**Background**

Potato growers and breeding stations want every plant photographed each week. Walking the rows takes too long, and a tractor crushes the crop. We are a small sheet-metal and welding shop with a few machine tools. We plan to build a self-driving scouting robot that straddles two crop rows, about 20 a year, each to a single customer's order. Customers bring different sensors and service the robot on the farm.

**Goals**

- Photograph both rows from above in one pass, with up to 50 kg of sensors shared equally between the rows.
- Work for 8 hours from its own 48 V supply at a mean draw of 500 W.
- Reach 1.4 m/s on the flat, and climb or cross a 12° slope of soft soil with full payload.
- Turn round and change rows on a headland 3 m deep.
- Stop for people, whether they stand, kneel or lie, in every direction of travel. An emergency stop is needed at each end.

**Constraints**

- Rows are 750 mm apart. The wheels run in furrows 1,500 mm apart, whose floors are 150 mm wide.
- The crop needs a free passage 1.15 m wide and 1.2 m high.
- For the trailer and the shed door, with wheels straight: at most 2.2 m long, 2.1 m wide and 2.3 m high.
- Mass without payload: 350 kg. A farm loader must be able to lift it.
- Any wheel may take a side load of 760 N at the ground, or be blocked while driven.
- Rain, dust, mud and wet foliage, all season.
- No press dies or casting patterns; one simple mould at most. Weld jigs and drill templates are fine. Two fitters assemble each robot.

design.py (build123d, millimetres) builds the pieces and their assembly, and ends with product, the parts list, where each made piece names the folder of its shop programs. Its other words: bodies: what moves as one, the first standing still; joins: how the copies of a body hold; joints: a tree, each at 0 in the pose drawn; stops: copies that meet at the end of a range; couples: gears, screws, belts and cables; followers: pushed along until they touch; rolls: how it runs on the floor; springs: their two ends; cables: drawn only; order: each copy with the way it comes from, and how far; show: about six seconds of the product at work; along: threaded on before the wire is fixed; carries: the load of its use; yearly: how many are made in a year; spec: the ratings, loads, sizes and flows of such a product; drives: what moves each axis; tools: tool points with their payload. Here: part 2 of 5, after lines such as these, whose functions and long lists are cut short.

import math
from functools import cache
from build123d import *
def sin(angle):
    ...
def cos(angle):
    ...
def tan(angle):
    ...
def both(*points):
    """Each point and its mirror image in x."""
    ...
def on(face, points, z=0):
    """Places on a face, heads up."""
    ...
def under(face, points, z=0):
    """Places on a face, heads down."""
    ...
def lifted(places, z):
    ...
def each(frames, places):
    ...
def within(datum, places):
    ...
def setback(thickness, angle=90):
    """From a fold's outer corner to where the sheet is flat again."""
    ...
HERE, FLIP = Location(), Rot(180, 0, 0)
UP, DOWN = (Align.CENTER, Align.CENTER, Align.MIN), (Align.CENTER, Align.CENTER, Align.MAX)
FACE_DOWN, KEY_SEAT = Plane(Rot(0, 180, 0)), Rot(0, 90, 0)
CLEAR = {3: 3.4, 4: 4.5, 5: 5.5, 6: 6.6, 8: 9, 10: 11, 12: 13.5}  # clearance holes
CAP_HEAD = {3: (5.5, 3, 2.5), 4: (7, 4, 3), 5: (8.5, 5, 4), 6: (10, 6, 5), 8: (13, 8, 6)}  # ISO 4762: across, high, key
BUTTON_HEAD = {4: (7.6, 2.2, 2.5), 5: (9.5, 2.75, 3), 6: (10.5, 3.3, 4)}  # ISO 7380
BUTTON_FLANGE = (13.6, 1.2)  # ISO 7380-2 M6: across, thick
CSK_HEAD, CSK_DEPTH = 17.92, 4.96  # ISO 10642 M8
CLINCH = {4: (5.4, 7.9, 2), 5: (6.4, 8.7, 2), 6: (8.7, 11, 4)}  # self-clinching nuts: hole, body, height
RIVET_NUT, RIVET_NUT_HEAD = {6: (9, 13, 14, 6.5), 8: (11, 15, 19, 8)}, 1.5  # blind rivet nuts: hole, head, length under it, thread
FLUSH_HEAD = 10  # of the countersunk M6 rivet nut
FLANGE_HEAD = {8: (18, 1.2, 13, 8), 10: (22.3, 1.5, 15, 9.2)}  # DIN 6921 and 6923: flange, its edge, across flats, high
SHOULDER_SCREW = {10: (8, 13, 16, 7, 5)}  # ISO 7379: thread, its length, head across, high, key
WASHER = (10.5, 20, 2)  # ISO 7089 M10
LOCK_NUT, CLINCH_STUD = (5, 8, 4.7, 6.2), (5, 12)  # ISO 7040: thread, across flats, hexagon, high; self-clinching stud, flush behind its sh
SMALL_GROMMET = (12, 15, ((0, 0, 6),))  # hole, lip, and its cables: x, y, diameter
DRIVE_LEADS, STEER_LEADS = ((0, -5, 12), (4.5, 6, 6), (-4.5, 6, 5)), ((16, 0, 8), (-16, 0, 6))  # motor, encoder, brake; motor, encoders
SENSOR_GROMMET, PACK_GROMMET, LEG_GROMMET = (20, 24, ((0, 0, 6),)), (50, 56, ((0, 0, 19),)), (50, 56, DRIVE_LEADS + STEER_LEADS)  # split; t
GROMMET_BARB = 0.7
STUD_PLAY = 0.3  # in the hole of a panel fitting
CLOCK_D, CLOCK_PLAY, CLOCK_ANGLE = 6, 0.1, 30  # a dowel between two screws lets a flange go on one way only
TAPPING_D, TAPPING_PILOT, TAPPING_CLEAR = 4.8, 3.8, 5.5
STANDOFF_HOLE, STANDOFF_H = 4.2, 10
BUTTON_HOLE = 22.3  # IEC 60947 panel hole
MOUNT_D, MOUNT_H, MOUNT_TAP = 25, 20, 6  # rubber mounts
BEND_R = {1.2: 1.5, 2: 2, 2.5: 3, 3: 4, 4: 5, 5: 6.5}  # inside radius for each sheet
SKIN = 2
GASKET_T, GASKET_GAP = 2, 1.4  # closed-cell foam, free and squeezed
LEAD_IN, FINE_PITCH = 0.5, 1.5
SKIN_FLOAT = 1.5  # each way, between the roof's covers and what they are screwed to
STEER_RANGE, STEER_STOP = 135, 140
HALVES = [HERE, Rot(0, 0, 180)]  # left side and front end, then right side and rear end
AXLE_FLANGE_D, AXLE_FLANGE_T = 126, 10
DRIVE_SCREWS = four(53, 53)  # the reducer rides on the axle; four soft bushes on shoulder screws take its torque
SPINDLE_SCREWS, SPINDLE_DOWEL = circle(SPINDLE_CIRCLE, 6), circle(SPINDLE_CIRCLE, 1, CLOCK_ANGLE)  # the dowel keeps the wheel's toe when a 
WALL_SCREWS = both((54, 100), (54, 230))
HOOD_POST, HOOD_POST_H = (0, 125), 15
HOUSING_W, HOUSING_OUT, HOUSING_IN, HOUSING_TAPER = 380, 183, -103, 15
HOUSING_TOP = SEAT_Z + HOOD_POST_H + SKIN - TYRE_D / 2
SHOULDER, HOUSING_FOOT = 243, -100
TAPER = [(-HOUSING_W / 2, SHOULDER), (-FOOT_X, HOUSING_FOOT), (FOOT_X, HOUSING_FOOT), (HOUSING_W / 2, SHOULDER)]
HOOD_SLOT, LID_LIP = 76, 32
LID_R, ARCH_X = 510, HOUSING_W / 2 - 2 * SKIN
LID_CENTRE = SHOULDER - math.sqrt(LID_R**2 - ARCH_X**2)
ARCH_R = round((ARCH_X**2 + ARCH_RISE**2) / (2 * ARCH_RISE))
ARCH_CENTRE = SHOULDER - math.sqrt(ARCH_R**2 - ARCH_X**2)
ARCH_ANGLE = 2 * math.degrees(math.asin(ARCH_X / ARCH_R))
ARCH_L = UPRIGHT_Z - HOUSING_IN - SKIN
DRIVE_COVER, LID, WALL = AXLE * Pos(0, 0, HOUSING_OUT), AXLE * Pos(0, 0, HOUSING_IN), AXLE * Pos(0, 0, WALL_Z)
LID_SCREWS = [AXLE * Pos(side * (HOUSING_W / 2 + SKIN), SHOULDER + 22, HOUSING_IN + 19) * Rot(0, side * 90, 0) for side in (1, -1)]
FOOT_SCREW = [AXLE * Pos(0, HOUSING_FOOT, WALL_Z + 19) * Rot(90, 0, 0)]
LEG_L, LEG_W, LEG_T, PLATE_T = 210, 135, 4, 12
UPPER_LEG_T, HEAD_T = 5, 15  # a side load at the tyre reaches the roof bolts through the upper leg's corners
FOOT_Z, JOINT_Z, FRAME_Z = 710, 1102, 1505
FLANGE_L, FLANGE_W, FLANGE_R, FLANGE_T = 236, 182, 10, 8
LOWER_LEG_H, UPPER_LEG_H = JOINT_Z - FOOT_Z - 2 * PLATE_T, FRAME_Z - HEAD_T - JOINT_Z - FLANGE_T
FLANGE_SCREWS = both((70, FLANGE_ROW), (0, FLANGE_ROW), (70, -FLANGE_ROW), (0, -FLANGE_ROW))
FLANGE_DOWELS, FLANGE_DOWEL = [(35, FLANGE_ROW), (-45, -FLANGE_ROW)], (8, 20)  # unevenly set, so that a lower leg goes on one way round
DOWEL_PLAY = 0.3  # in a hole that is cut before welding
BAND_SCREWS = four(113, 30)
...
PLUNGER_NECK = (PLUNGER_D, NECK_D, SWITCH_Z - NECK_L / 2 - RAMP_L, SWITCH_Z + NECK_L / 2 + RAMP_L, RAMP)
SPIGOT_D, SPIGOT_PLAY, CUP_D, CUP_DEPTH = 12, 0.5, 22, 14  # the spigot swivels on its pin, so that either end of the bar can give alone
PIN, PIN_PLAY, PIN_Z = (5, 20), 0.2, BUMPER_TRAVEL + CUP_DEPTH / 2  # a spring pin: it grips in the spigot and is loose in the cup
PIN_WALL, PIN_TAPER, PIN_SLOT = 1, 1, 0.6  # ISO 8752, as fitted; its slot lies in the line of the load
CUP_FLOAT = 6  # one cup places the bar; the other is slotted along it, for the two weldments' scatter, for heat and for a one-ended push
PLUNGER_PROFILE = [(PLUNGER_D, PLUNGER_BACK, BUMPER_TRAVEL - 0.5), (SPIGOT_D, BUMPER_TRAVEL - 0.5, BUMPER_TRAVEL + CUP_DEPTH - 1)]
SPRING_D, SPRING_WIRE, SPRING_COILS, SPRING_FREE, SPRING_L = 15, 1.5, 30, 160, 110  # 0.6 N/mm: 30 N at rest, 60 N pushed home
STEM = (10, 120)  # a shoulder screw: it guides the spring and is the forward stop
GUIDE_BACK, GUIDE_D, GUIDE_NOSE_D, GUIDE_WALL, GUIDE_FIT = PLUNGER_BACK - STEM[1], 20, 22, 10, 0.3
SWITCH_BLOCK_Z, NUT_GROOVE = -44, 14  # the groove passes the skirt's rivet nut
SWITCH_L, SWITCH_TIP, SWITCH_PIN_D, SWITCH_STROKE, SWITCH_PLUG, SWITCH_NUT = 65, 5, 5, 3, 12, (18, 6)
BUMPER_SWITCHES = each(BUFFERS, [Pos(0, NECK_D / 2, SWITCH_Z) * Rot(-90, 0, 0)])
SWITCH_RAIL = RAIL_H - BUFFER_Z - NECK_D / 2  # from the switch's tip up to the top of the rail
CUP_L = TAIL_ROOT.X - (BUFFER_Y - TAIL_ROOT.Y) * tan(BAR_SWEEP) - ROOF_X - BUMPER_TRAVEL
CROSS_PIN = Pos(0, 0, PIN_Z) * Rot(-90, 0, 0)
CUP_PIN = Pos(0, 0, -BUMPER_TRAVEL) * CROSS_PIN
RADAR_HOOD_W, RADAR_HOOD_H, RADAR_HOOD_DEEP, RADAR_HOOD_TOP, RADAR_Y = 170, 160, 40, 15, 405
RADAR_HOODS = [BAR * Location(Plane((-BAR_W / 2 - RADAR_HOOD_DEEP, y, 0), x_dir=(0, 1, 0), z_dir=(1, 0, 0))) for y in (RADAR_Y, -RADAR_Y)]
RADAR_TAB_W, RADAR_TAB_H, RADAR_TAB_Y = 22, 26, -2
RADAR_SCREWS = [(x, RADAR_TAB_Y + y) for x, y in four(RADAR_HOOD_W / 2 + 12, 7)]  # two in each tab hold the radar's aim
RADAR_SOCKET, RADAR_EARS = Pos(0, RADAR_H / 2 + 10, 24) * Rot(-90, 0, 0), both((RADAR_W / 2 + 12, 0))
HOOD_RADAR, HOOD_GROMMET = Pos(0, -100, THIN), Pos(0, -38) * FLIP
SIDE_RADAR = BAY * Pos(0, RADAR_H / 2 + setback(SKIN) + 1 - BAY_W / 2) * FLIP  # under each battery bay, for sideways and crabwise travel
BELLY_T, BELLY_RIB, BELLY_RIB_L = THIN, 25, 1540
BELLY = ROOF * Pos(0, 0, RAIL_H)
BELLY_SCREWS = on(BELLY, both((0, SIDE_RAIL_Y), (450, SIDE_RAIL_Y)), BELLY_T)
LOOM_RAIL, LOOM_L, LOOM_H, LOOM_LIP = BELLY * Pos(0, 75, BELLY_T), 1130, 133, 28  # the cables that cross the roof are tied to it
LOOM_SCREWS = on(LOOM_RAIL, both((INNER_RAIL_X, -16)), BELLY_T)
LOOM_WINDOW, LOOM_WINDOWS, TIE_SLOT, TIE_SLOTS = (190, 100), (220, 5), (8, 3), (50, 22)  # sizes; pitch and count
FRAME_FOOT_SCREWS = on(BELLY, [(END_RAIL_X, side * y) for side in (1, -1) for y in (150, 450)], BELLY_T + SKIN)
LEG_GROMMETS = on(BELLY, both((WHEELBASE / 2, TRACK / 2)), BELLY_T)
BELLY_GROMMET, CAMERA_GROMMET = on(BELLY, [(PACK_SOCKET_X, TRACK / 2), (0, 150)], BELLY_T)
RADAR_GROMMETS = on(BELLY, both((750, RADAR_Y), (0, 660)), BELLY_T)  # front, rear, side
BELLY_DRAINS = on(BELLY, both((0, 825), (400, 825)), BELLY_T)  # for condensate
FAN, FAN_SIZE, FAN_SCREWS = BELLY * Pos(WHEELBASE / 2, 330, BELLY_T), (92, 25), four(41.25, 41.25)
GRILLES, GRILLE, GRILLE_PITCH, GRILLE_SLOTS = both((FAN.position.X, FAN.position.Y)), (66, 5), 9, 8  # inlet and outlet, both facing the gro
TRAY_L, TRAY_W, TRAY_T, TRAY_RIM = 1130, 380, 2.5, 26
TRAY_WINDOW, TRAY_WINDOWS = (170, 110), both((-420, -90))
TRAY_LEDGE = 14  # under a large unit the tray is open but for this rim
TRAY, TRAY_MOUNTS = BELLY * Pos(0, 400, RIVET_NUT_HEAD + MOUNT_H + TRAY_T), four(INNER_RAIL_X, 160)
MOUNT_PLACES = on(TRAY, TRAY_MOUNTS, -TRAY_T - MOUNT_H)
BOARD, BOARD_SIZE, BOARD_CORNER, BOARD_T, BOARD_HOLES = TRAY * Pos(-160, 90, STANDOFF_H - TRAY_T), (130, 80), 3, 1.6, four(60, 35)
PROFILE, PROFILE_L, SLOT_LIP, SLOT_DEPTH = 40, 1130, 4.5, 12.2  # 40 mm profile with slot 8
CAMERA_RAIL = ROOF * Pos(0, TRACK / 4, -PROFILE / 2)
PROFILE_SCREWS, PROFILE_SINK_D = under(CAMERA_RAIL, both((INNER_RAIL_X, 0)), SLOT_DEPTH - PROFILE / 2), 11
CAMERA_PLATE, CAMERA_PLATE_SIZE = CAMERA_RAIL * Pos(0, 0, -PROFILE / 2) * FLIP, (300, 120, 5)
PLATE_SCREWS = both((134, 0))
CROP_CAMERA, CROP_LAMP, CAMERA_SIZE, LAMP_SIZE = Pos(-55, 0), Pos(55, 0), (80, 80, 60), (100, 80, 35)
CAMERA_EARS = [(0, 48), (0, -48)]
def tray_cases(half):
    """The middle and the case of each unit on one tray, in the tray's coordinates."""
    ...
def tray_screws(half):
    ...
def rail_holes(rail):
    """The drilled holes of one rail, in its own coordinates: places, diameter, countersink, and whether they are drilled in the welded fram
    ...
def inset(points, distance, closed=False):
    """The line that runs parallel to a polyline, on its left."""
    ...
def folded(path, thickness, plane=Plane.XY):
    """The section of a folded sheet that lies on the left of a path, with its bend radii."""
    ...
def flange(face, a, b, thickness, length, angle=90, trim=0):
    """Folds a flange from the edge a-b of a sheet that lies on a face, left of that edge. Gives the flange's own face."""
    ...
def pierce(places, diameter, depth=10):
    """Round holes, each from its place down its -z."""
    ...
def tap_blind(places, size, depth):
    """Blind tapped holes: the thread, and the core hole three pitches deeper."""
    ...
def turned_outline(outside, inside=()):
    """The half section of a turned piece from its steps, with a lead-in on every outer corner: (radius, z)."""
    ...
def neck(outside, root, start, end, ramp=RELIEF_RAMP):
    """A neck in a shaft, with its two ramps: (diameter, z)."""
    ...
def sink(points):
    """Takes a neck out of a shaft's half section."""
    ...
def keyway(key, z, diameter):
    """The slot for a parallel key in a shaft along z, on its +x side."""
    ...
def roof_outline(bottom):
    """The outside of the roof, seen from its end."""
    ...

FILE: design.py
@cache
def make_housing_lid():
    x, top = HOUSING_W / 2 + SKIN - setback(SKIN), HOUSING_TOP + SKIN - setback(SKIN)
    with BuildPart() as lid:
        with BuildSketch():
            Polygon((-x, SHOULDER), (x, SHOULDER), (x, top), (-x, top), align=None)
            with Locations((0, LID_CENTRE)):
                Circle(LID_R, mode=Mode.SUBTRACT)
        extrude(amount=SKIN)
        flange(Plane.XY, (x, SHOULDER), (x, top), SKIN, LID_LIP, trim=2)
        flange(Plane.XY, (-x, top), (-x, SHOULDER), SKIN, LID_LIP, trim=2)
        lip = flange(Plane.XY, (x, top), (-x, top), SKIN, LID_LIP, trim=2)
        with BuildSketch(lip):  # a tongue closes the hood's slot
            with Locations((0, LID_LIP)):
                Rectangle(HOOD_SLOT + 20, -HOUSING_IN - LID_LIP - 10, align=(Align.CENTER, Align.MIN))
            with Locations((0, -HOUSING_IN)):
                Circle(HOOD_SLOT / 2, mode=Mode.SUBTRACT)
        extrude(amount=SKIN)
        pierce(within(LID, LID_SCREWS), CLEAR[5])
    return lid.part


@cache
def make_wheel_arch():
    with BuildPart() as arch:
        with BuildSketch(Plane(Rot(0, 0, 90 - ARCH_ANGLE / 2) * Rot(90, 0, 0))):
            with Locations((ARCH_R, 0)):
                Rectangle(SKIN, ARCH_L, align=(Align.MIN, Align.MIN))
        revolve(axis=Axis.Z, revolution_arc=ARCH_ANGLE)
    return arch.part


@cache
def make_splash_wall():
    edges = inset(TAPER, SKIN + 1)
    foot = HOUSING_FOOT + SKIN + setback(SKIN)
    x = edges[2][0] + (foot - edges[2][1]) * tan(HOUSING_TAPER)
    with BuildPart() as wall:
        with BuildSketch():
            Polygon(edges[0], (-x, foot), (x, foot), edges[3], (edges[3][0], HOUSING_TOP), (edges[0][0], HOUSING_TOP), align=None)
            with Locations((0, ARCH_CENTRE)):
                Circle(ARCH_R, mode=Mode.INTERSECT)
            Circle(AXLE_FLANGE_D / 2 + 2, mode=Mode.SUBTRACT)
            with Locations(*DRIVE_SCREWS):  # for the drive screws' nuts
                Circle(FLANGE_HEAD[8][0] / 2 + 3, mode=Mode.SUBTRACT)
        extrude(amount=SKIN)
        flange(Plane.XY, (-x, foot), (x, foot), SKIN, LID_LIP, trim=10)
        pierce(under(HERE, WALL_SCREWS), CLEAR[5])
        pierce(within(WALL, FOOT_SCREW), CLINCH[5][0])
    return wall.part


# ================================================================ steering
@cache
def make_spindle():
    with BuildPart() as spindle:
        with BuildSketch(Plane.XZ):
            Polygon(*turned_outline(SPINDLE_PROFILE, SPINDLE_INSIDE), align=None)
            sink(neck(*SPINDLE_RELIEF))
        revolve(axis=Axis.Z)
        with BuildSketch(Plane.YZ.offset(STEER_BEARING[0] / 2 - TAB_DEPTH)):  # for the stop arm's tab
            with Locations((0, STUB_TO)):
                SlotOverall(2 * (STUB_TO - TAB_FROM), TAB_W, rotation=90)
        extrude(amount=TAB_DEPTH + 1, mode=Mode.SUBTRACT)
        keyway(STUB_KEY, STUB_KEY_Z, STUB_D)
        pierce(on(HERE, SPINDLE_SCREWS, SPINDLE_FLANGE_T), 8, SPINDLE_FLANGE_T)
        pierce(on(HERE, SPINDLE_DOWEL, SPINDLE_FLANGE_T), CLOCK_D, SPINDLE_FLANGE_T)
    return spindle.part


@cache
def make_steering_housing():
    with BuildPart() as housing:
        with BuildSketch(Plane.XZ):
            Polygon(*turned_outline(CARTRIDGE_OUTSIDE, CARTRIDGE_INSIDE), align=None)
        revolve(axis=Axis.Z)
        pierce(under(HERE, CARTRIDGE_SCREWS, -COLLAR_T), CLEAR[8], COLLAR_T)
        pierce(under(HERE, CARTRIDGE_SCREWS, -COLLAR_T), CARTRIDGE_SINK_D, COLLAR_SINK)
        pierce(under(HERE, HOUSING_DOWEL, -COLLAR_T), CLOCK_D, COLLAR_T)
        tap_blind(on(HERE, BLOCK_SCREWS, CARTRIDGE_H), 5, BLOCK_TAP)
    return housing.part


@cache
def make_stop_arm():
    bore = STEER_BEARING[0] / 2
    with BuildPart() as arm:
        with BuildSketch():
            Circle(ARM_D / 2)
            Rectangle(FINGER_R, FINGER_W, align=(Align.MIN, Align.CENTER))
            Circle(bore + 0.2, mode=Mode.SUBTRACT)
            with Locations((bore - TAB_DEPTH + 0.3, 0)):
                Rectangle(TAB_DEPTH + 2, TAB_W - 0.4, align=(Align.MIN, Align.CENTER))
        extrude(amount=ARM_T)
    return arm.part


@cache
def make_stop_block():
    with BuildPart() as block:
        with BuildSketch():
            Circle(BLOCK_OUT)
            Circle(BLOCK_IN, mode=Mode.SUBTRACT)
            for side in (1, -1):  # all that the finger sweeps
                with Locations(Rot(0, 0, side * STEER_STOP) * Pos(0, side * FINGER_W / 2)):
                    Rectangle(3 * BLOCK_OUT, 2 * BLOCK_OUT, align=(Align.CENTER, Align.MAX if side > 0 else Align.MIN), mode=Mode.SUBTRACT)
        extrude(amount=BLOCK_T)
        pierce(on(HERE, BLOCK_SCREWS, BLOCK_T), CLEAR[5], BLOCK_T)
    return block.part


# ================================================================ side frames
def leg_half(height, thickness, holes=()):
    with BuildPart() as half:
        extrude(folded([(LEG_L / 2, 0), (LEG_L / 2, LEG_W / 2), (-LEG_L / 2, LEG_W / 2), (-LEG_L / 2, 0)], thickness), height)
        if holes:
            pierce([p for p in holes if p.position.Y > 0], RIVET_NUT[8][0])
    return half.part


@cache
def make_lower_left_leg_half():
    return leg_half(LOWER_LEG_H, LEG_T, within(LOWER_LEG, on(BEAM_SEAT, BEAM_SCREWS)))


@cache
def make_lower_right_leg_half():
    with BuildPart() as half:
        mirror(make_lower_left_leg_half(), about=Plane.YZ)
    return half.part


@cache
def make_upper_leg_half():
    return leg_half(UPPER_LEG_H, UPPER_LEG_T)


@cache
def make_upper_inner_leg_half():
    face = (HALVES[1] * BAND).inverse() * LEG_HATCH
    with BuildPart() as half:
        add(leg_half(UPPER_LEG_H, UPPER_LEG_T))
        with BuildSketch(Plane(face)):
            RectangleRounded(*LEG_WINDOW, 10)
        extrude(amount=-UPPER_LEG_T, mode=Mode.SUBTRACT)
        pierce(on(face, LEG_HATCH_SCREWS), CLINCH[5][0])
    return half.part


@cache
def make_leg_hatch():
    with BuildPart() as plate:
        with BuildSketch():
            RectangleRounded(*LEG_HATCH_SIZE, 10)
        extrude(amount=SKIN)
        pierce(on(HERE, LEG_HATCH_SCREWS, SKIN), CLEAR[5])
    return plate.part


@cache
def make_leg_gasket():
    with BuildPart() as gasket:
        with BuildSketch():
            RectangleRounded(*LEG_HATCH_SIZE, 10)
            RectangleRounded(*LEG_WINDOW, 10, mode=Mode.SUBTRACT)
        extrude(amount=GASKET_T)
        pierce(on(HERE, LEG_HATCH_SCREWS, GASKET_T), CLEAR[5])
    return gasket.part


@cache
def make_leg_cap():
    with BuildPart() as cap:
        with BuildSketch():
            RectangleRounded(*LEG_CAP_SIZE, 20)
            Circle(LEG_GROMMET[0] / 2, mode=Mode.SUBTRACT)
        extrude(amount=THIN)
    return cap.part


@cache
def make_foot_plate():
    with BuildPart() as plate:
        with BuildSketch():
            RectangleRounded(LEG_L, LEG_W, setback(LEG_T))
            Circle(CARTRIDGE_D / 2, mode=Mode.SUBTRACT)
        extrude(amount=PLATE_T)
        chamfer(plate.edges().filter_by(GeomType.CIRCLE).group_by(Axis.Z)[0].sort_by(SortBy.RADIUS)[-1], LEAD_IN)
        pierce(under(HERE, CARTRIDGE_SCREWS), 8, PLATE_T)
        pierce(under(HERE, HOUSING_DOWEL), CLOCK_D + CLOCK_PLAY, PLATE_T)
        pierce(under(HERE, FOOT_DRAINS), DRAIN_D, PLATE_T)
    return plate.part


@cache
def make_motor_plate():
    with BuildPart() as plate:
        with BuildSketch():
            RectangleRounded(FLANGE_L, FLANGE_W, FLANGE_R)
            Circle(STEER_SPIGOT / 2, mode=Mode.SUBTRACT)
        extrude(amount=-PLATE_T)
        chamfer(plate.edges().filter_by(GeomType.CIRCLE).group_by(Axis.Z)[-1].sort_by(SortBy.RADIUS)[-1], LEAD_IN)
        pierce(on(HERE, FLANGE_SCREWS), CLEAR[8], PLATE_T)
        pierce(on(HERE, FLANGE_DOWELS), FLANGE_DOWEL[0], PLATE_T)
        pierce(on(HERE, STEER_SCREWS), 8, PLATE_T)
    return plate.part


@cache
def make_leg_flange():
    with BuildPart() as plate:
        with BuildSketch():
            RectangleRounded(FLANGE_L, FLANGE_W, FLANGE_R)
            RectangleRounded(LEG_L - 4 * LEG_T, LEG_W - 4 * LEG_T, 6, mode=Mode.SUBTRACT)
        extrude(amount=FLANGE_T)
        pierce(on(HERE, FLANGE_SCREWS, FLANGE_T), CLEAR[8], FLANGE_T)
        pierce(on(HERE, FLANGE_DOWELS, FLANGE_T), FLANGE_DOWEL[0] + DOWEL_PLAY, FLANGE_T)
        pierce(on(HERE, BAND_SCREWS, FLANGE_T), 5, FLANGE_T)
    return plate.part


def head_blank():
    with BuildPart() as blank:
        with BuildSketch() as outline:
            Rectangle(HEAD_L, HEAD_W)
            Rectangle(HEAD_WAIST[0], HEAD_W, mode=Mode.SUBTRACT)
            Rectangle(*HEAD_WAIST)
            Rectangle(GUSSET_LAND, LEG_W + 2 * GUSSET_W + 10)
            fillet(outline.vertices(), HEAD_R)
            RectangleRounded(*HEAD_OPENING, 20, mode=Mode.SUBTRACT)
        extrude(amount=-HEAD_T)
    return blank.part


@cache
def make_head_plate():
    with BuildPart() as plate:
        add(head_blank())
        with BuildSketch():
            with Locations(*ROOF_BOLTS):
                SlotCenterToCenter(ROOF_BOLT_SLOT, CLEAR[10])
            with Locations((RAIL_X, ROOF_DOWEL_Y)):
                Circle(ROOF_DOWEL_HOLE / 2)
            with Locations((RAIL_X, -ROOF_DOWEL_Y)):
                SlotCenterToCenter(ROOF_DOWEL_SLOT, ROOF_DOWEL_HOLE)
        extrude(amount=-HEAD_T, mode=Mode.SUBTRACT)
    return plate.part


@cache
def make_leg_gusset():
    with BuildPart() as gusset:
        with BuildSketch():
            Polygon((0, -8), (0, -GUSSET_H), (8, -GUSSET_H), (GUSSET_W, -8), (GUSSET_W, 0), (8, 0), align=None)
        extrude(amount=GUSSET_T)
    return gusset.part


@cache
def make_lower_beam():
    with BuildPart() as beam:
        with BuildSketch(Plane.YZ):
            RectangleRounded(BEAM_W, BEAM_H, BEAM_T + 1)
            RectangleRounded(BEAM_W - 2 * BEAM_T, BEAM_H - 2 * BEAM_T, 1, mode=Mode.SUBTRACT)
        extrude(amount=BEAM_L / 2, both=True)
        pierce(under(HERE, BEAM_DRAINS, -BEAM_H / 2), DRAIN_D)
    return beam.part


def beam_end(thickness):
    with BuildPart() as plate:
        with BuildSketch():
            RectangleRounded(*BEAM_PLATE, 8)
            RectangleRounded(BEAM_W - 30, BEAM_H - 30, 12, mode=Mode.SUBTRACT)
        extrude(amount=thickness)
        pierce(on(HERE, BEAM_SCREWS, thickness), CLEAR[8], thickness)
    return plate.part


@cache
def make_beam_plate():
    return beam_end(BEAM_PLATE_T)


@cache
def make_beam_shim():
    return beam_end(SHIM_T)


@cache
def make_bay_tray():
    with BuildPart() as tray:
        extrude(folded([(BAY_W / 2, BAY_H), (-BAY_W / 2, BAY_H), (-BAY_W / 2, 0), (BAY_W / 2, 0)], SKIN, Plane.YZ), BAY_L / 2, both=True)
        with BuildSketch(Plane.XY.offset(BAY_H)):  # the top stops short of the head plates
            with Locations(*both((BAY_L / 2, setback(SKIN) + 2))):
                Rectangle(HEAD_L - LEG_L + 10, BAY_W)
        extrude(amount=-SKIN, mode=Mode.SUBTRACT)
        with BuildSketch(Plane.XZ):
            with Locations(*both((BAY_L / 2, BAY_H))):
                Rectangle(2 * BAY_RELIEF, 2 * BAY_RELIEF)
        extrude(amount=BAY_W, mode=Mode.SUBTRACT)
        pierce(under(HERE, BAY_DRAINS), BAY_DRAIN_D)
        pierce(within(BAY, BAY_GROMMET), PACK_GROMMET[0])
        pierce(within(BAY, STRAP_SCREWS), CLINCH[6][0])
        pierce(within(BAY, on(SIDE_RADAR, RADAR_EARS)), CLINCH_STUD[0])
    return tray.part


@cache
def make_bay_frame():
    with BuildPart() as frame:
        with BuildSketch() as outline:
            with Locations((0, BAY_H / 2)):
                Rectangle(BAY_L + 2 * BAY_FRAME_LAP, BAY_H)
            chamfer(outline.vertices().group_by(Axis.Y)[-1], BAY_RELIEF)
            with Locations((0, BAY_SILL + BAY_WINDOW[1] / 2)):
                RectangleRounded(*BAY_WINDOW, 10, mode=Mode.SUBTRACT)
        extrude(amount=BAY_FRAME_T)
        pierce(on(HERE, PANEL_SCREWS, BAY_FRAME_T), CLINCH[5][0])
    return frame.part


@cache
def make_side_panel():
    with BuildPart() as panel:
        with BuildSketch():
            with Locations((0, BAY_H / 2)):
                RectangleRounded(BAY_L - 4, BAY_H - 4, 3)
            with Locations(*both((BAY_L / 2, BAY_H))):
                RectangleRounded(2 * PANEL_NOTCH[0], 2 * PANEL_NOTCH[1], 3, mode=Mode.SUBTRACT)
        extrude(amount=SKIN)
        pierce(on(HERE, PANEL_SCREWS, SKIN), CLEAR[5])
    return panel.part

@cache
def make_battery_strap():
    reach = BATTERY[1] + PACK_PLAY
    with BuildPart() as strap:
        extrude(folded([(0, STRAP_TAB), (0, 0), (reach, 0), (reach, -STRAP_LIP)], STRAP_T, Plane.YZ), STRAP_W / 2, both=True)
        with BuildSketch(Plane(within(STRAPS[0], STRAP_SCREWS)[0])):  # it is pressed down on the pack, then screwed tight
            SlotCenterToCenter(STRAP_TRAVEL, CLEAR[6], rotation=90)
        extrude(amount=-STRAP_T, mode=Mode.SUBTRACT)
    return strap.part


@cache
def make_battery_chock():
    with BuildPart() as chock:
        extrude(folded([(0, CHOCK_H), (0, 0), (CHOCK_H, 0)], CHOCK_T, Plane.XZ), CHOCK_L / 2, both=True)
    return chock.part


@cache
def make_battery_pad():
    with BuildPart() as pad:
        with BuildSketch():
            RectangleRounded(BATTERY[0] - 10, BATTERY[1] - 10, 5)
        extrude(amount=-PAD_T)
    return pad.part


@cache
def make_band():
    with BuildPart() as band:
        with BuildSketch():
            RectangleRounded(FLANGE_L + 2 * BAND_T, FLANGE_W + 2 * BAND_T, FLANGE_R + BAND_T)
            RectangleRounded(FLANGE_L, FLANGE_W, FLANGE_R, mode=Mode.SUBTRACT)
            Rectangle(BAND_SEAM, FLANGE_W, align=(Align.CENTER, Align.MAX), mode=Mode.SUBTRACT)  # bonded seam, inboard
        extrude(amount=-BAND_H)
    return band.part


@cache
def make_band_top():
    with BuildPart() as ring:
        with BuildSketch():
            RectangleRounded(FLANGE_L + 2 * BAND_T, FLANGE_W + 2 * BAND_T, FLANGE_R + BAND_T)
            RectangleRounded(LEG_L + 6, LEG_W + 6, setback(UPPER_LEG_T) + 3, mode=Mode.SUBTRACT)
            with Locations(*[(x, y - math.copysign(5, y)) for x, y in FLANGE_SCREWS]):
                SlotCenterToCenter(10, FLANGE_HEAD[8][0] + 1, rotation=90, mode=Mode.SUBTRACT)
            with Locations((BAND_SLIT_X, 0)):
                Rectangle(1, FLANGE_W, align=(Align.CENTER, Align.MAX), mode=Mode.SUBTRACT)  # slit to go round the leg
        extrude(amount=SKIN)
        pierce(on(HERE, BAND_SCREWS, SKIN), CLEAR[5])
    return ring.part


# ================================================================ roof frame
def rail(datum, plane, length, wall=RAIL_T):
    with BuildPart() as tube:
        with BuildSketch(plane):
            RectangleRounded(RAIL_W, RAIL_H, RAIL_R)
            RectangleRounded(RAIL_W - 2 * wall, RAIL_H - 2 * wall, RAIL_R - wall, mode=Mode.SUBTRACT)
        extrude(amount=length / 2, both=True)
        for places, diameter, countersink, _ in rail_holes(datum):
            if countersink:
                with Locations(*places):
                    CounterSinkHole(diameter / 2, countersink / 2, 2 * RAIL_T, 90)
            else:
                pierce(places, diameter, 2 * RAIL_T)
    return tube.part


@cache
def make_side_rail():
    return rail(SIDE_RAIL, Plane.YZ, SIDE_RAIL_L, SIDE_RAIL_T)


@cache
def make_end_rail():
    return rail(END_RAIL, Plane.XZ, CROSS_RAIL_L)


@cache
def make_inner_rail():
    return rail(INNER_RAIL, Plane.XZ, CROSS_RAIL_L)


@cache
def make_rail_boss():
    thickness = BOSS_SIZE[2]
    with BuildPart() as boss:
        Box(*BOSS_SIZE, align=UP)
        pierce(on(HERE, BOSS_THREADS, thickness), 10, thickness)
        pierce(on(HERE, [(0, ROOF_DOWEL_Y)], thickness), ROOF_DOWEL[0], thickness)
    return boss.part


@cache
def make_lifting_post():
    with BuildPart() as post:
        Cylinder(POST_D / 2, POST_H, align=UP)
        tap_blind([Pos(0, 0, POST_H)], 10, EYE_TAP)
    return post.part


@cache
def make_belly_panel():
    x, y, root = SIDE_RAIL_L / 2 - 2, SIDE_RAIL_Y + RAIL_W / 2 - 2, setback(BELLY_T)

    def over(places):
        return [p for p in each(HALVES, places) if p.position.Y > 0]

    holes = ((BELLY_SCREWS + LOOM_SCREWS + over(FRAME_FOOT_SCREWS) + on(FAN, FAN_SCREWS), TAPPING_CLEAR), (MOUNT_PLACES, RIVET_NUT[6][1] + 1), (LEG_GROMMETS, LEG_GROMMET[0]),
             ([BELLY_GROMMET], PACK_GROMMET[0]), ([CAMERA_GROMMET] + RADAR_GROMMETS, SENSOR_GROMMET[0]), (BELLY_DRAINS, DRAIN_D),
             (lifted(over(BUMPER_SWITCHES), SWITCH_RAIL + BELLY_T), CLEAR[12]), (lifted(POSTS, BELLY_T), POST_D + 7))
    with BuildPart() as belly:
        with BuildSketch():
            Polygon((-x, root), (x, root), (x, y), (-x, y), align=None)
            with Locations(*GRILLES):
                with GridLocations(GRILLE_PITCH, 1, GRILLE_SLOTS, 1):
                    SlotOverall(*GRILLE, rotation=90, mode=Mode.SUBTRACT)
        extrude(amount=BELLY_T)
        flange(Plane.XY, (-BELLY_RIB_L / 2, root), (BELLY_RIB_L / 2, root), BELLY_T, BELLY_RIB)
        for places, diameter in holes:
            pierce(within(BELLY, places), diameter)
    return belly.part


@cache
def make_loom_rail():
    with BuildPart() as rail:
        extrude(folded([(-LOOM_LIP, 0), (0, 0), (0, LOOM_H - BELLY_T), (LOOM_LIP, LOOM_H - BELLY_T)], BELLY_T, Plane.YZ), LOOM_L / 2, both=True)
        with BuildSketch(Plane.XZ):
            with Locations((0, LOOM_H / 2)):
                with GridLocations(LOOM_WINDOWS[0], 1, LOOM_WINDOWS[1], 1):
                    RectangleRounded(*LOOM_WINDOW, 20)
        extrude(amount=BELLY_T, mode=Mode.SUBTRACT)
        with BuildSketch(Plane.XY.offset(LOOM_H)):
            with Locations((0, LOOM_LIP / 2)):
                with GridLocations(TIE_SLOTS[0], 1, TIE_SLOTS[1], 1):
                    SlotOverall(*TIE_SLOT)
        extrude(amount=-BELLY_T, mode=Mode.SUBTRACT)
        pierce(within(LOOM_RAIL, LOOM_SCREWS), TAPPING_CLEAR)
    return rail.part


@cache
def make_end_frame():
    edges = inset(roof_outline(RAIL_H + BELLY_T - SKIN), SKIN + setback(SKIN), closed=True)
    foot, top = edges[0][1], edges[2][1]
    tabs = [((y + DECK_TAB / 2, top), (y - DECK_TAB / 2, top)) for y in (DECK_SCREW_Y, -DECK_SCREW_Y)]
    with BuildPart() as frame:
        with BuildSketch(FACE_DOWN):
            Polygon(*edges, align=None)
            with Locations((0, HATCH_WINDOW[2])):
                RectangleRounded(*HATCH_WINDOW[:2], 10, mode=Mode.SUBTRACT)
                with Locations(*END_WINDOWS):
                    RectangleRounded(END_WINDOW_W, HATCH_WINDOW[1], 20, mode=Mode.SUBTRACT)
        extrude(amount=SKIN)
        for a, b in (edges[:2], edges[1:3], *tabs, edges[3:5], edges[4:]):
            flange(FACE_DOWN, a, b, SKIN, END_FRAME_FLANGE, trim=3)
        flange(FACE_DOWN, (-END_FRAME_FOOT / 2, foot), (END_FRAME_FOOT / 2, foot), SKIN, END_FRAME_FLANGE - 8)
        sides = [p for p in each(HALVES, CORNER_SCREWS) if p.position.X > 0]
        pierce(within(END_FRAME, sides + END_FRAME_SCREWS + HATCH_SCREWS), CLINCH[6][0], 8)
        pierce(within(END_FRAME, DECK_SCREWS), TAPPING_PILOT, 5)
        pierce(within(END_FRAME, FRAME_FOOT_SCREWS), TAPPING_CLEAR)
    return frame.part


# ================================================================ roof skin
def side_cover(with_switches):
    slope = (DECK_Z - KNEE_Z) / sin(SLOPE) - COVER_TUCK
    with BuildPart() as cover:
        extrude(folded([(0, SKIRT_Z - KNEE_Z), (0, 0), (-slope * cos(SLOPE), slope * sin(SLOPE))], SKIN, Plane.YZ), ROOF_X, both=True)
        pierce(within(KNEE, SKIRT_SCREWS + CORNER_SCREWS + EAVE_SCREWS + EAVE_MIDDLE), COVER_HOLE)
        if with_switches:
            pierce(within(KNEE, SWITCH_SCREWS), CLINCH[6][0])
            with BuildSketch(Plane(KNEE.inverse() * SWITCH_LINE)):
                RectangleRounded(*SWITCH_WINDOW, 8)
            extrude(amount=-SKIN, mode=Mode.SUBTRACT)
    return cover.part


@cache
def make_left_side_cover():
    return side_cover(False)


@cache
def make_right_side_cover():
    return side_cover(True)


@cache
def make_switch_panel():
    with BuildPart() as panel:
        with BuildSketch():
            RectangleRounded(*SWITCH_PANEL_SIZE, 12)
        extrude(amount=SKIN)
        pierce(within(SWITCH_PANEL, lifted(EAVE_MIDDLE, SKIN) + SWITCH_SCREWS), COVER_HOLE)
        pierce(within(HALVES[1] * SWITCH_PANEL, SWITCH_ROW), BUTTON_HOLE)
    return panel.part


@cache
def make_end_cover():
    gap = SKIN + 0.3
    with BuildPart() as cover:
        with BuildSketch() as outline:
            Polygon(*inset(roof_outline(SKIRT_Z - FRAME_Z - gap), gap, closed=True), align=None)
            with Locations((0, DECK_Z - FRAME_Z - END_COVER_DROP)):
                Rectangle(2 * SKIRT_Y, END_COVER_DROP, align=(Align.CENTER, Align.MIN), mode=Mode.SUBTRACT)
            with Locations(*both((ARM_ROOM[0] + 10, ARM_ROOM[1] - 10))):
                Rectangle(20, 20, mode=Mode.SUBTRACT)
            fillet(outline.vertices(), 2)
            with Locations((0, HATCH_WINDOW[2])):
                RectangleRounded(*HATCH_WINDOW[:2], 10, mode=Mode.SUBTRACT)
        extrude(amount=-SKIN)
        for places, diameter in ((END_RAIL_SCREWS + END_FRAME_SCREWS + HATCH_SCREWS, COVER_HOLE), (BUFFERS, GUIDE_NOSE_D + 2 * SKIN_FLOAT)):
            pierce(within(END_FACE, places), diameter)
    return cover.part


@cache
def make_front_hatch():
    with BuildPart() as plate:
        with BuildSketch():
            RectangleRounded(HATCH_W, HATCH_H, 10)
            with Locations(*within(HATCH, lifted([GAUGE], -SKIN))):
                RectangleRounded(GAUGE_SIZE[0] + 1, GAUGE_SIZE[1] + 1, 2, mode=Mode.SUBTRACT)
        extrude(amount=SKIN)
        for places, diameter in ((HATCH_SCREWS, CLEAR[6]), (on(GAUGE, GAUGE_SCREWS), CLINCH[5][0]), ([BUZZER], BUTTON_HOLE)):
            pierce(within(HATCH, places), diameter)
    return plate.part


@cache
def make_rear_hatch():
    with BuildPart() as plate:
        with BuildSketch():
            RectangleRounded(HATCH_W, HATCH_H, 10)
        extrude(amount=SKIN)
        for places, diameter in ((HATCH_SCREWS, CLEAR[6]), ([ISOLATOR], ISOLATOR_D + 1), (on(ISOLATOR, ISOLATOR_SCREWS), CLINCH[5][0]), ([REAR_STOP, RELEASE_SOCKET], BUTTON_HOLE)):
            pierce(within(HATCH, places), diameter)
    return plate.part


@cache
def make_hatch_gasket():
    with BuildPart() as gasket:
        with BuildSketch():
            RectangleRounded(HATCH_W, HATCH_H, 10)
            with Locations(*within(HATCH, on(END_FACE, [(0, HATCH_WINDOW[2])], GASKET_GAP))):
                RectangleRounded(*HATCH_WINDOW[:2], 10, mode=Mode.SUBTRACT)
        extrude(amount=GASKET_T)
        pierce(within(HATCH, HATCH_SCREWS), CLEAR[6])
    return gasket.part


@cache
def make_eave_gasket():
    with BuildPart() as gasket:
        with BuildSketch():
            Rectangle(2 * ROOF_X, EAVE_GASKET_W, align=(Align.CENTER, Align.MIN))
        extrude(amount=GASKET_T)
    return gasket.part


@cache
def make_end_gasket():
    with BuildPart() as gasket:
        with BuildSketch():
            Rectangle(*END_GASKET[:2], align=(Align.CENTER, Align.MAX))
        extrude(amount=END_GASKET[2])
    return gasket.part


@cache
def make_eave_rail():
    with BuildPart() as rail:
        extrude(folded([(EAVE_RAIL_LEG * cos(SLOPE), -EAVE_RAIL_LEG * sin(SLOPE)), (0, 0), (-EAVE_RAIL_TOP, 0)], SKIN, Plane.YZ), EAVE_RAIL_L / 2, both=True)
        pierce(within(EAVE_RAIL, EAVE_SCREWS + EAVE_MIDDLE), CLINCH[6][0])
    return rail.part


def border_eyes(half):
    return [p for p in within(HALVES[half] * BORDER, EYES) if p.position.Y > -DECK_Y]


def roof_border(half):
    x, edge, inner = DRIP_X - setback(SKIN), -setback(SKIN, SLOPE), BORDER_IN - BORDER.position.Y
    fittings = ((EYES, EYE_HOLE), (DISCS, round(DISC_STUD) + STUD_PLAY), (WHIPS, SMALL_STUD + STUD_PLAY), (FRONT_CAMERAS + [TOWER], LARGE_STUD + STUD_PLAY),
                (each(HALVES, DECK_SCREWS), TAPPING_CLEAR))
    with BuildPart() as border:
        with BuildSketch(FACE_DOWN):
            Polygon((-x, inner), (x, inner), (x, edge), (-x, edge), align=None)
        extrude(amount=SKIN)
        flange(FACE_DOWN, (EAVE_X, edge), (-EAVE_X, edge), SKIN, EAVE_LIP, SLOPE)
        flange(FACE_DOWN, (x, inner), (x, edge - 1), SKIN, DRIP_LIP)
        flange(FACE_DOWN, (-x, edge - 1), (-x, inner), SKIN, DRIP_LIP)
        for places, diameter in fittings:
            pierce([p for p in within(HALVES[half] * BORDER, places) if p.position.Y > inner], diameter)
    return border.part


@cache
def make_left_roof_border():
    return roof_border(0)


@cache
def make_right_roof_border():
    return roof_border(1)


def hip_outline(half, angle, other, top, foot):
    """One slope of the hump, y down it: its inner edges meet its neighbours' along the hips, and leave a V for the weld."""
    right = [(half + (y * sin(angle) + SKIN * cos(angle)) / tan(other) - SKIN / sin(other), y) for y in (top, foot)]
    return right + [(-x, y) for x, y in reversed(right)]


@cache
def make_roof_hump():
    x, y = HUMP_L / 2 - SKIN * tan(HUMP_END / 2), HUMP_W / 2 - setback(SKIN, HUMP_SIDE)
    side = (HUMP_H + SKIN) / sin(HUMP_SIDE) - BEND_R[SKIN] * tan(HUMP_SIDE / 2)
    (_, top), *foot, _ = hip_outline(HUMP_L / 2, HUMP_SIDE, HUMP_END, setback(SKIN, HUMP_SIDE), side)
    with BuildPart() as hump:
        with BuildSketch(FACE_DOWN):
            Rectangle(2 * x, 2 * y)
        extrude(amount=SKIN)
        for way in (1, -1):
            slope = flange(FACE_DOWN, (way * x, way * y), (-way * x, way * y), SKIN, side, HUMP_SIDE)
            with BuildSketch(slope):
                Polygon((x, top), *foot, (-x, top), align=None)
            extrude(amount=SKIN)
            underside = Plane(slope.location * Pos(0, 0, SKIN) * Rot(0, 180, 0))
            flange(underside, (HUMP_LIP_X, side), (-HUMP_LIP_X, side), SKIN, HUMP_LIP, HUMP_SIDE)  # laps under the border
        pierce(on(HERE, [SOLAR_BOX]), SOLAR_BOX_HOLE)
        pierce(on(HERE, SOLAR_SCREWS), TAPPING_PILOT)
        pierce(within(HUMP, [STOP_GROMMET]), SMALL_GROMMET[0])
    return hump.part


def hump_end(with_stop):
    reach = DRIP_X - HUMP_L / 2
    corners = hip_outline(HUMP_W / 2, HUMP_END, HUMP_SIDE, SKIN * tan(HUMP_END / 2), reach / cos(HUMP_END) - setback(SKIN, 90 - HUMP_END))
    with BuildPart() as end:
        with BuildSketch(FACE_DOWN):
            Polygon(*corners, align=None)
        extrude(amount=SKIN)
        flange(FACE_DOWN, *corners[1:3], SKIN, HUMP_H + DRIP_LIP - reach * tan(HUMP_END), 90 - HUMP_END)
        if with_stop:
            pierce(within(HUMP_END_FACE, on(STOP, STOP_SCREWS)), CLINCH[5][0])
    return end.part


@cache
def make_front_hump_end():
    return hump_end(True)


@cache
def make_rear_hump_end():
    return hump_end(False)


# ================================================================ bumpers
def bar_holes():
    """Where the bumper is drilled for the radar hoods' screws."""
    return within(BAR, each(RADAR_HOODS, under(HERE, RADAR_SCREWS, RADAR_HOOD_DEEP)))


@cache
def make_bumper_bar():
    bend, tip = BAR_ENDS[0] * Pos(BAR_R, 0), BAR_ENDS[0] * Rot(0, 0, BAR_SWEEP) * Pos(BAR_R, 0)
    with BuildPart() as bar:
        with BuildLine():
            Line((0, 0), bend.position)
            CenterArc(BAR_ENDS[0].position, BAR_R, 0, BAR_SWEEP)
            Line(tip.position, (tip * Pos(0, BAR_TAIL)).position)
        with BuildSketch(Plane.XZ):
            RectangleRounded(BAR_W, BAR_H, BAR_CORNER)
            RectangleRounded(BAR_W - 2 * BAR_T, BAR_H - 2 * BAR_T, BAR_CORNER - BAR_T, mode=Mode.SUBTRACT)
        sweep()
        mirror(about=Plane.XZ)
        pierce(bar_holes(), TAPPING_PILOT, 2 * BAR_T)
    return bar.part


@cache
def make_corner_guard():
    inner, outer, end = BAR_R + BAR_W / 2, BAR_R + BAR_W / 2 + GUARD_T, BAR_TAIL + GUARD_T
    tail = [(Rot(0, 0, BAR_SWEEP) * Pos(x, y)).position for x, y in ((inner, 0), (inner, BAR_TAIL), (inner - BAR_W, BAR_TAIL), (inner - BAR_W, end), (outer, end), (outer, 0))]
    with BuildPart() as guard:
        with BuildSketch() as plan:
            with BuildLine():
                Polyline((inner, 0), (inner, -GUARD_LEAD), (outer, -GUARD_LEAD), (outer, 0))
                CenterArc((0, 0), inner, 0, BAR_SWEEP)
                CenterArc((0, 0), outer, 0, BAR_SWEEP)
                Polyline(*tail)
            make_face()
            fillet([plan.vertices().sort_by_distance(p)[0] for p in (tail[4], (outer, -GUARD_LEAD))], GUARD_T - 2)
        extrude(amount=BAR_H / 2, both=True)
    return guard.part


def cup_blank():
    with BuildPart() as blank:
        Cylinder(CUP_D / 2, CUP_L + CUP_D, align=UP)
        split(bisect_by=Plane(Pos(0, 0, CUP_L) * Rot(0, BAR_SWEEP, 0)), keep=Keep.BOTTOM)
    return blank.part


@cache
def make_bumper_cup():
    with BuildPart() as cup:
        add(cup_blank())
        pierce([FLIP], SPIGOT_D + SPIGOT_PLAY, CUP_DEPTH)
        pierce(lifted([CUP_PIN], CUP_D / 2), PIN[0] + PIN_PLAY, CUP_D)
    return cup.part


@cache
def make_slotted_bumper_cup():
    with BuildPart() as cup:
        add(cup_blank())
        with BuildSketch():
            SlotCenterToCenter(CUP_FLOAT, SPIGOT_D + SPIGOT_PLAY)
        extrude(amount=CUP_DEPTH, mode=Mode.SUBTRACT)
        with BuildSketch(Plane(CUP_PIN)):
            SlotCenterToCenter(CUP_FLOAT, PIN[0] + PIN_PLAY)
        extrude(amount=CUP_D / 2, both=True, mode=Mode.SUBTRACT)
    return cup.part


@cache
def make_radar_hood():
    x, top, foot, side = RADAR_HOOD_W / 2 - setback(THIN), RADAR_HOOD_TOP - setback(THIN), RADAR_HOOD_TOP - RADAR_HOOD_H, RADAR_HOOD_DEEP - setback(THIN)
    tab_top = RADAR_TAB_Y + RADAR_TAB_H / 2
    with BuildPart() as hood:
        with BuildSketch():
            Polygon((-x, foot), (x, foot), (x, top), (-x, top), align=None)
        extrude(amount=THIN)
        flange(Plane.XY, (x, top), (-x, top), THIN, RADAR_HOOD_DEEP, trim=1)
        for a, b in (((x, foot), (x, tab_top)), ((-x, tab_top), (-x, foot))):
            wall = flange(Plane.XY, a, b, THIN, side)
            outside = Plane(wall.location * Pos(0, 0, THIN) * Rot(0, 180, 0))
            middle = outside.to_local_coords(Vector(a[0], RADAR_TAB_Y, 0)).X
            flange(outside, (middle + RADAR_TAB_H / 2, side), (middle - RADAR_TAB_H / 2, side), THIN, RADAR_TAB_W)
        pierce(on(HERE, RADAR_SCREWS, RADAR_HOOD_DEEP), TAPPING_CLEAR)
        pierce(on(HOOD_RADAR, RADAR_EARS), CLINCH_STUD[0])
        pierce([HOOD_GROMMET], SENSOR_GROMMET[0])
    return hood.part


@cache
def make_bumper_arm():
    with BuildPart() as arm:
        with BuildSketch(Plane.XZ) as outline:
            Polygon(*ARM_WEB, align=None)
            fillet(outline.vertices().filter_by(lambda corner: corner.Z or corner.Y), 3)
        extrude(amount=BUMPER_ARM_T / 2, both=True)
    return arm.part


@cache
def make_bumper_plunger():
    with BuildPart() as plunger:
        with BuildSketch(Plane.XZ):
            Polygon(*turned_outline(PLUNGER_PROFILE), align=None)
            sink(neck(*PLUNGER_NECK))
        revolve(axis=Axis.Z)
        tap_blind(under(HERE, [(0, 0)], PLUNGER_BACK), SHOULDER_SCREW[STEM[0]][0], PLUNGER_TAP)
        pierce(lifted([CROSS_PIN], SPIGOT_D / 2), PIN[0], SPIGOT_D)
    return plunger.part


@cache
def make_bumper_spring():
    with BuildPart() as spring:
        Cylinder(SPRING_D / 2, SPRING_L, align=UP)
        Cylinder(SPRING_D / 2 - SPRING_WIRE, SPRING_L, align=UP, mode=Mode.SUBTRACT)
    return spring.part


@cache
def make_left_bumper_guide():
    wall, mouth = SIDE_RAIL_T + GUIDE_FIT, -SKIN - RIVET_NUT_HEAD
    middle, top = (SIDE_RAIL_Y - BUFFER_Y, RAIL_H / 2 - BUFFER_Z), RAIL_H - BUFFER_Z - wall
    switch_top = Pos(0, top, SWITCH_Z) * Rot(-90, 0, 0)
    with BuildPart() as guide:
        with BuildSketch(Plane.XY.offset(mouth)):  # the end cover holds this flange against the rail
            with Locations(middle):
                RectangleRounded(RAIL_W, RAIL_H, RAIL_R)
        extrude(amount=RIVET_NUT_HEAD)
        with BuildSketch(Plane.XY.offset(mouth - GUIDE_WALL), Plane.XY.offset(GUIDE_BACK)):  # two plates centre it in the rail
            with Locations(middle):
                RectangleRounded(RAIL_W - 2 * wall, RAIL_H - 2 * wall, RAIL_R - SIDE_RAIL_T)
        extrude(amount=GUIDE_WALL)
        with BuildSketch(Plane.XY.offset(mouth)):
            RectangleRounded(RAIL_W - 2 * (wall + middle[0]), top, RAIL_R - SIDE_RAIL_T, align=(Align.CENTER, Align.MIN))
        extrude(amount=SWITCH_BLOCK_Z - mouth)
        Cylinder(GUIDE_D / 2, -GUIDE_BACK, align=DOWN)
        Cylinder(GUIDE_NOSE_D / 2, SKIN, align=DOWN)
        pierce([HERE], PLUNGER_D + GUIDE_PLAY, SPRING_L - PLUNGER_BACK)
        pierce([HERE], STEM[0] + GUIDE_PLAY, -GUIDE_BACK)
        pierce([switch_top], CLEAR[12], top)
        with BuildSketch(Plane(switch_top)):  # holds the switch's inner nut
            RegularPolygon(SWITCH_NUT[0] / 2 + GUIDE_FIT, 6, major_radius=False, rotation=30)
        extrude(amount=-SWITCH_NUT[1], mode=Mode.SUBTRACT)
        with Locations((GUIDE_D / 2 + 0.2, SCREW_ROW - BUFFER_Z, mouth - GUIDE_WALL)):
            Box(RAIL_W, NUT_GROOVE, -GUIDE_BACK, align=(Align.MIN, Align.CENTER, Align.MAX), mode=Mode.SUBTRACT)
        with Locations((ARM_ROOM[0] - BUFFER_Y, ARM_ROOM[1] - BUFFER_Z, 0)):
            Box(RAIL_W, RAIL_W, -GUIDE_BACK, align=(Align.MIN, Align.MAX, Align.MAX), mode=Mode.SUBTRACT)
    return guide.part


@cache
def make_right_bumper_guide():
    with BuildPart() as guide:
        mirror(make_left_bumper_guide(), about=Plane.YZ)
    return guide.part


# ================================================================ trays, board and camera mounts
def tray(half):
    with BuildPart() as sheet:
        extrude(folded([(-TRAY_W / 2, TRAY_RIM), (-TRAY_W / 2, -TRAY_T), (TRAY_W / 2, -TRAY_T), (TRAY_W / 2, TRAY_RIM)], TRAY_T, Plane.YZ), TRAY_L / 2, both=True)
        with BuildSketch():  # windows that let the air rise
            with Locations(*TRAY_WINDOWS[:1 + half]):
                RectangleRounded(*TRAY_WINDOW, 15)
            for point, (length, width, _) in tray_cases(half):
                if width > 5 * TRAY_LEDGE:
                    with Locations(point):
                        RectangleRounded(length - 2 * TRAY_LEDGE, width - 2 * TRAY_LEDGE, 15)
        extrude(amount=-TRAY_T, mode=Mode.SUBTRACT)
        pierce(on(HERE, TRAY_MOUNTS), CLEAR[6])
        pierce(on(HERE, tray_screws(half)), CLINCH[4][0])
        if not half:
            pierce(within(TRAY, on(BOARD, BOARD_HOLES)), STANDOFF_HOLE, STANDOFF_H)
    return sheet.part


@cache
def make_control_tray():
    return tray(0)


@cache
def make_power_tray():
    return tray(1)


@cache
def make_io_board():
    with BuildPart() as board:
        with BuildSketch():
            RectangleRounded(*BOARD_SIZE, BOARD_CORNER)
        extrude(amount=BOARD_T)
        pierce(on(HERE, BOARD_HOLES, BOARD_T), 3.2)
    return board.part

def profile_outline():
    """The outline of the slotted profile, and its four corner hollows."""
    edge, floor = PROFILE / 2, PROFILE / 2 - SLOT_DEPTH
    slot = [(4, edge), (4, edge - SLOT_LIP), (10, edge - SLOT_LIP), (10, edge - SLOT_LIP - 2.5), (5.5, floor)]
    side = [(edge, edge - 2), (edge - 2, edge)] + slot + [(-x, y) for x, y in reversed(slot)]
    hollow = [(13, 13), (18, 13), (18, 17), (17, 18), (13, 18)]

    def turned(points, angle):
        return [(round(x * cos(angle) - y * sin(angle), 2), round(x * sin(angle) + y * cos(angle), 2)) for x, y in points]

    return [p for k in range(4) for p in turned(side, 90 * k)], [turned(hollow, 90 * k) for k in range(4)]


@cache
def make_camera_rail():
    outline, hollows = profile_outline()
    with BuildPart() as profile:
        with BuildSketch(Plane.YZ):
            Polygon(*outline, align=None)
            for hollow in hollows:
                Polygon(*hollow, align=None, mode=Mode.SUBTRACT)
        extrude(amount=PROFILE_L / 2, both=True)
        mouths = within(CAMERA_RAIL, lifted(PROFILE_SCREWS, SLOT_DEPTH))
        pierce(mouths, CLEAR[6], PROFILE)
        pierce(mouths, PROFILE_SINK_D, SLOT_DEPTH)
    return profile.part


@cache
def make_camera_plate():
    with BuildPart() as plate:
        with BuildSketch():
            RectangleRounded(*CAMERA_PLATE_SIZE[:2], 10)
        extrude(amount=CAMERA_PLATE_SIZE[2])
        pierce(on(HERE, PLATE_SCREWS, CAMERA_PLATE_SIZE[2]), CLEAR[6])
        pierce(each([CROP_CAMERA, CROP_LAMP], on(HERE, CAMERA_EARS, CAMERA_PLATE_SIZE[2])), 4)
    return plate.part


# ================================================================ standard parts
def shank(size, length):
    Cylinder(size / 2, length, align=DOWN)


def hex_socket(across, top, depth):
    with BuildSketch(Plane.XY.offset(top)) as socket:
        RegularPolygon(across / 2, 6, major_radius=False)
    extrude(socket.sketch, -depth, mode=Mode.SUBTRACT)


@cache
def make_cap_screw(size, length):
    across, high, key = CAP_HEAD[size]
    with BuildPart() as screw:
        Cylinder(across / 2, high, align=UP)
        shank(size, length)
        hex_socket(key, high, size / 2)
    return screw.part


@cache
def make_button_screw(size, length):
    across, high, key = BUTTON_HEAD[size]
    with BuildPart() as screw:
        with BuildSketch(Plane.XZ):
            Polygon((0, 0), (across / 2, 0), (across / 2, 0.15 * high), (0.44 * across, 0.45 * high), (0.26 * across, high), (0, high), align=None)
        revolve(axis=Axis.Z)
        shank(size, length)
        hex_socket(key, high, 0.6 * high)
    return screw.part


@cache
def make_cover_screw(length):
    with BuildPart() as screw:
        add(make_button_screw(6, length))
        Cylinder(BUTTON_FLANGE[0] / 2, BUTTON_FLANGE[1], align=UP)
    return screw.part


@cache
def make_countersunk_screw(length):
    with BuildPart() as screw:
        Cone(4, CSK_HEAD / 2, CSK_DEPTH, align=DOWN)
        shank(8, length)
        hex_socket(5, 0, 3)
    return screw.part


def flanged_hexagon(size):
    across, edge, flats, high = FLANGE_HEAD[size]
    with BuildSketch() as hexagon:
        RegularPolygon(flats / 2, 6, major_radius=False)
    extrude(hexagon.sketch, high)
    Cylinder(across / 2, edge, align=UP)


@cache
def make_flange_bolt(size, length):
    with BuildPart() as bolt:
        flanged_hexagon(size)
        shank(size, length)
    return bolt.part


@cache
def make_flange_nut(size):
    with BuildPart() as nut:
        flanged_hexagon(size)
        Cylinder(size / 2, FLANGE_HEAD[size][3], align=UP, mode=Mode.SUBTRACT)
    return nut.part


@cache
def make_shoulder_screw(size, length):
    thread, thread_l, across, high, key = SHOULDER_SCREW[size]
    with BuildPart() as screw:
        Cylinder(size / 2, length, align=UP)
        with Locations((0, 0, length)):
            Cylinder(across / 2, high, align=UP)
        shank(thread, thread_l)
        hex_socket(key, length + high, high / 2)
    return screw.part


@cache
def make_washer():
    bore, outside, thickness = WASHER
    with BuildPart() as washer:
        Cylinder(outside / 2, thickness, align=UP)
        Cylinder(bore / 2, thickness, align=UP, mode=Mode.SUBTRACT)
    return washer.part


@cache
def make_dowel(size, length):
    with BuildPart() as pin:
        Cylinder(size / 2, length, align=UP)
        chamfer(pin.edges().filter_by(GeomType.CIRCLE), size / 10)
    return pin.part


@cache
def make_spring_pin(size, length):
    with BuildPart() as pin:
        Cylinder(size / 2, length, align=UP)
        chamfer(pin.edges().filter_by(GeomType.CIRCLE), PIN_TAPER, PIN_WALL / 2)
        Cylinder(size / 2 - PIN_WALL, length, align=UP, mode=Mode.SUBTRACT)
        with Locations((0, -size / 2)):
            Box(PIN_SLOT, size, length, align=UP, mode=Mode.SUBTRACT)
    return pin.part


@cache
def make_tapping_screw(length):
    with BuildPart() as screw:
        with BuildSketch(Plane.XZ):
            Polygon((0, -length), (0.5, -length), (TAPPING_D / 2, 3.8 - length), (TAPPING_D / 2, 0), (4.55, 0), (4.55, 2.3), (3, 4), (0, 4), align=None)
        revolve(axis=Axis.Z)
        with Locations(Pos(0, 0, 4), Pos(0, 0, 4) * Rot(0, 0, 90)):
            Box(4.6, 1, 4, mode=Mode.SUBTRACT)
    return screw.part


@cache
def make_clinch_nut(size):
    hole, across, high = CLINCH[size]
    with BuildPart() as nut:
        Cylinder(across / 2, high, align=UP)
        shank(hole, 0.9)
        Cylinder(size / 2, 3 * high, mode=Mode.SUBTRACT)
    return nut.part


@cache
def make_rivet_nut(size, flush=False):
    hole, head, length, thread = RIVET_NUT[size]
    with BuildPart() as nut:
        if flush:
            Cone(hole / 2, FLUSH_HEAD / 2, (FLUSH_HEAD - hole) / 2, align=DOWN)
        else:
            Cylinder(head / 2, RIVET_NUT_HEAD, align=UP)
        shank(hole, length)
        chamfer(nut.edges().sort_by(Axis.Z)[0], 0.4)
        pierce([Pos(0, 0, RIVET_NUT_HEAD)], size + 1.2, RIVET_NUT_HEAD + length - thread)
        pierce([HERE], size, length)
    return nut.part


@cache
def make_panel_nut(size, across, high):
    with BuildPart() as nut:
        with BuildSketch():
            RegularPolygon(across / 2, 6, major_radius=False)
            Circle(size / 2, mode=Mode.SUBTRACT)
        extrude(amount=high)
    return nut.part


@cache
def make_lock_nut():
    size, flats, hexagon, high = LOCK_NUT
    with BuildPart() as nut:
        add(make_panel_nut(size, flats, hexagon))
        drums((flats - 0.5, hexagon, high))
        drums((size, 0, high), mode=Mode.SUBTRACT)
    return nut.part


@cache
def make_clinch_stud():
    size, length = CLINCH_STUD
    with BuildPart() as stud:
        Cylinder(size / 2, length, align=UP)
        chamfer(stud.edges().sort_by(Axis.Z)[-1], 0.6)
    return stud.part


@cache
def make_standoff():
    with BuildPart() as standoff:
        Cylinder(STANDOFF_HOLE / 2, STANDOFF_H, align=UP)
        Cylinder(1.5, STANDOFF_H, align=UP, mode=Mode.SUBTRACT)
    return standoff.part


@cache
def make_hood_post():
    with BuildPart() as post:
        Cylinder(5.9, HOOD_POST_H, align=UP)
        chamfer(post.edges().filter_by(GeomType.CIRCLE), 0.8)
        with BuildSketch():
            RegularPolygon(5, 6, major_radius=False, rotation=30)
        extrude(amount=HOOD_POST_H, mode=Mode.INTERSECT)
        pierce([Pos(0, 0, HOOD_POST_H)], 6, 12)
        shank(4.7, 1.5)
        with Locations((0, 0, -1.5)):
            shank(6, 8.5)
        chamfer(post.edges().group_by(Axis.Z)[0], 0.6)
    return post.part


@cache
def make_slot_nut():
    with BuildPart() as nut:
        with BuildSketch(Plane.YZ.offset(-8)):
            Polygon((6.75, 0), (3.9, 0), (3.9, 1.2), (-3.9, 1.2), (-3.9, 0), (-6.75, 0), (-6.75, -4), (-4.35, -6.4), (4.35, -6.4), (6.75, -4), align=None)
        extrude(amount=22)
        with Locations((11.65, 0, -5.95)):
            Sphere(1.75)
        Cylinder(3, 20, mode=Mode.SUBTRACT)
    return nut.part


@cache
def make_eye_bolt():
    with BuildPart() as bolt:
        shank(10, 17)
        Cylinder(12.5, 3.6, align=UP)
        with Locations((0, 0, 3.6)):
            Cone(12.25, 2.8, 4.4, align=UP)
        with Locations(Location((0, 0, 22.5), (90, 0, 0))):
            Torus(17.5, 5)
    return bolt.part


@cache
def make_rubber_mount():
    with BuildPart() as mount:
        with BuildSketch(Plane.XZ):
            Polygon((0, 0), (MOUNT_D / 2, 0), (MOUNT_D / 2, 2), (MOUNT_D / 2 - 1, 4), (MOUNT_D / 2 - 1, MOUNT_H - 4), (MOUNT_D / 2, MOUNT_H - 2), (MOUNT_D / 2, MOUNT_H), (0, MOUNT_H), align=None)
        revolve(axis=Axis.Z)
        shank(6, 18)
        pierce([Pos(0, 0, MOUNT_H)], 6, MOUNT_TAP)
    return mount.part


def cable_ways(cables):
    for x, y, diameter in cables:
        with Locations((x, y)):
            Cylinder(diameter / 2, 3 * INSERT_L, mode=Mode.SUBTRACT)


@cache
def make_grommet(hole, across, cables, sheet):
    with BuildPart() as grommet:  # the slit of a split one is left out
        with Locations((0, 0, 1)):
            Cylinder(across / 2, 2)
        fillet(grommet.edges(), 0.8)
        shank(hole, sheet)
        with Locations((0, 0, -sheet - 1)):  # tapered lip, pushed through the hole
            Cone(hole / 2 - GROMMET_BARB, hole / 2 + GROMMET_BARB, 2)
        cable_ways(cables)
    return grommet.part


@cache
def make_spindle_insert():
    with BuildPart() as insert:
        Cylinder(SPINDLE_BORE / 2 + 0.3, INSERT_L, align=UP)
        chamfer(insert.edges().sort_by(Axis.Z)[-1], 1)
        shank(SPINDLE_BORE + 10, 2)
        cable_ways(DRIVE_LEADS)
    return insert.part


@cache
def make_key(width, height, length):
    with BuildPart() as key:
        with BuildSketch():
            SlotOverall(length, width)
        extrude(amount=height)
        chamfer(key.faces().sort_by(Axis.Z)[0].edges() + key.faces().sort_by(Axis.Z)[-1].edges(), 0.3)
    return key.part


def raceway(bore, outside, width, z):
    """The radius of a taper roller bearing's outer raceway, z from the ring's back."""
    return bore / 2 + 0.33 * (outside - bore) + z * tan(14)


@cache
def make_bearing_cup(bore, outside, width):
    front = 0.78 * width
    with BuildPart() as cup:
        with BuildSketch(Plane.XZ):
            Polygon((raceway(bore, outside, width, 0), 0), (outside / 2 - 1, 0), (outside / 2, 1), (outside / 2, front), (raceway(bore, outside, width, front), front), align=None)
        revolve(axis=Axis.Z)
    return cup.part


@cache
def make_bearing_cone(bore, outside, width):
    rib, rollers = (outside - bore) / 4, [(raceway(bore, outside, width, z) - 0.04, z) for z in (2, 0.76 * width)]
    with BuildPart() as cone:
        with BuildSketch(Plane.XZ):
            Polygon((bore / 2, 0), (bore / 2 + rib / 2, 0), (bore / 2 + rib / 2, 3), *rollers, (bore / 2 + rib, width - 3), (bore / 2 + rib, width), (bore / 2 + 1, width), (bore / 2, width - 1), align=None)
        revolve(axis=Axis.Z)
    return cone.part
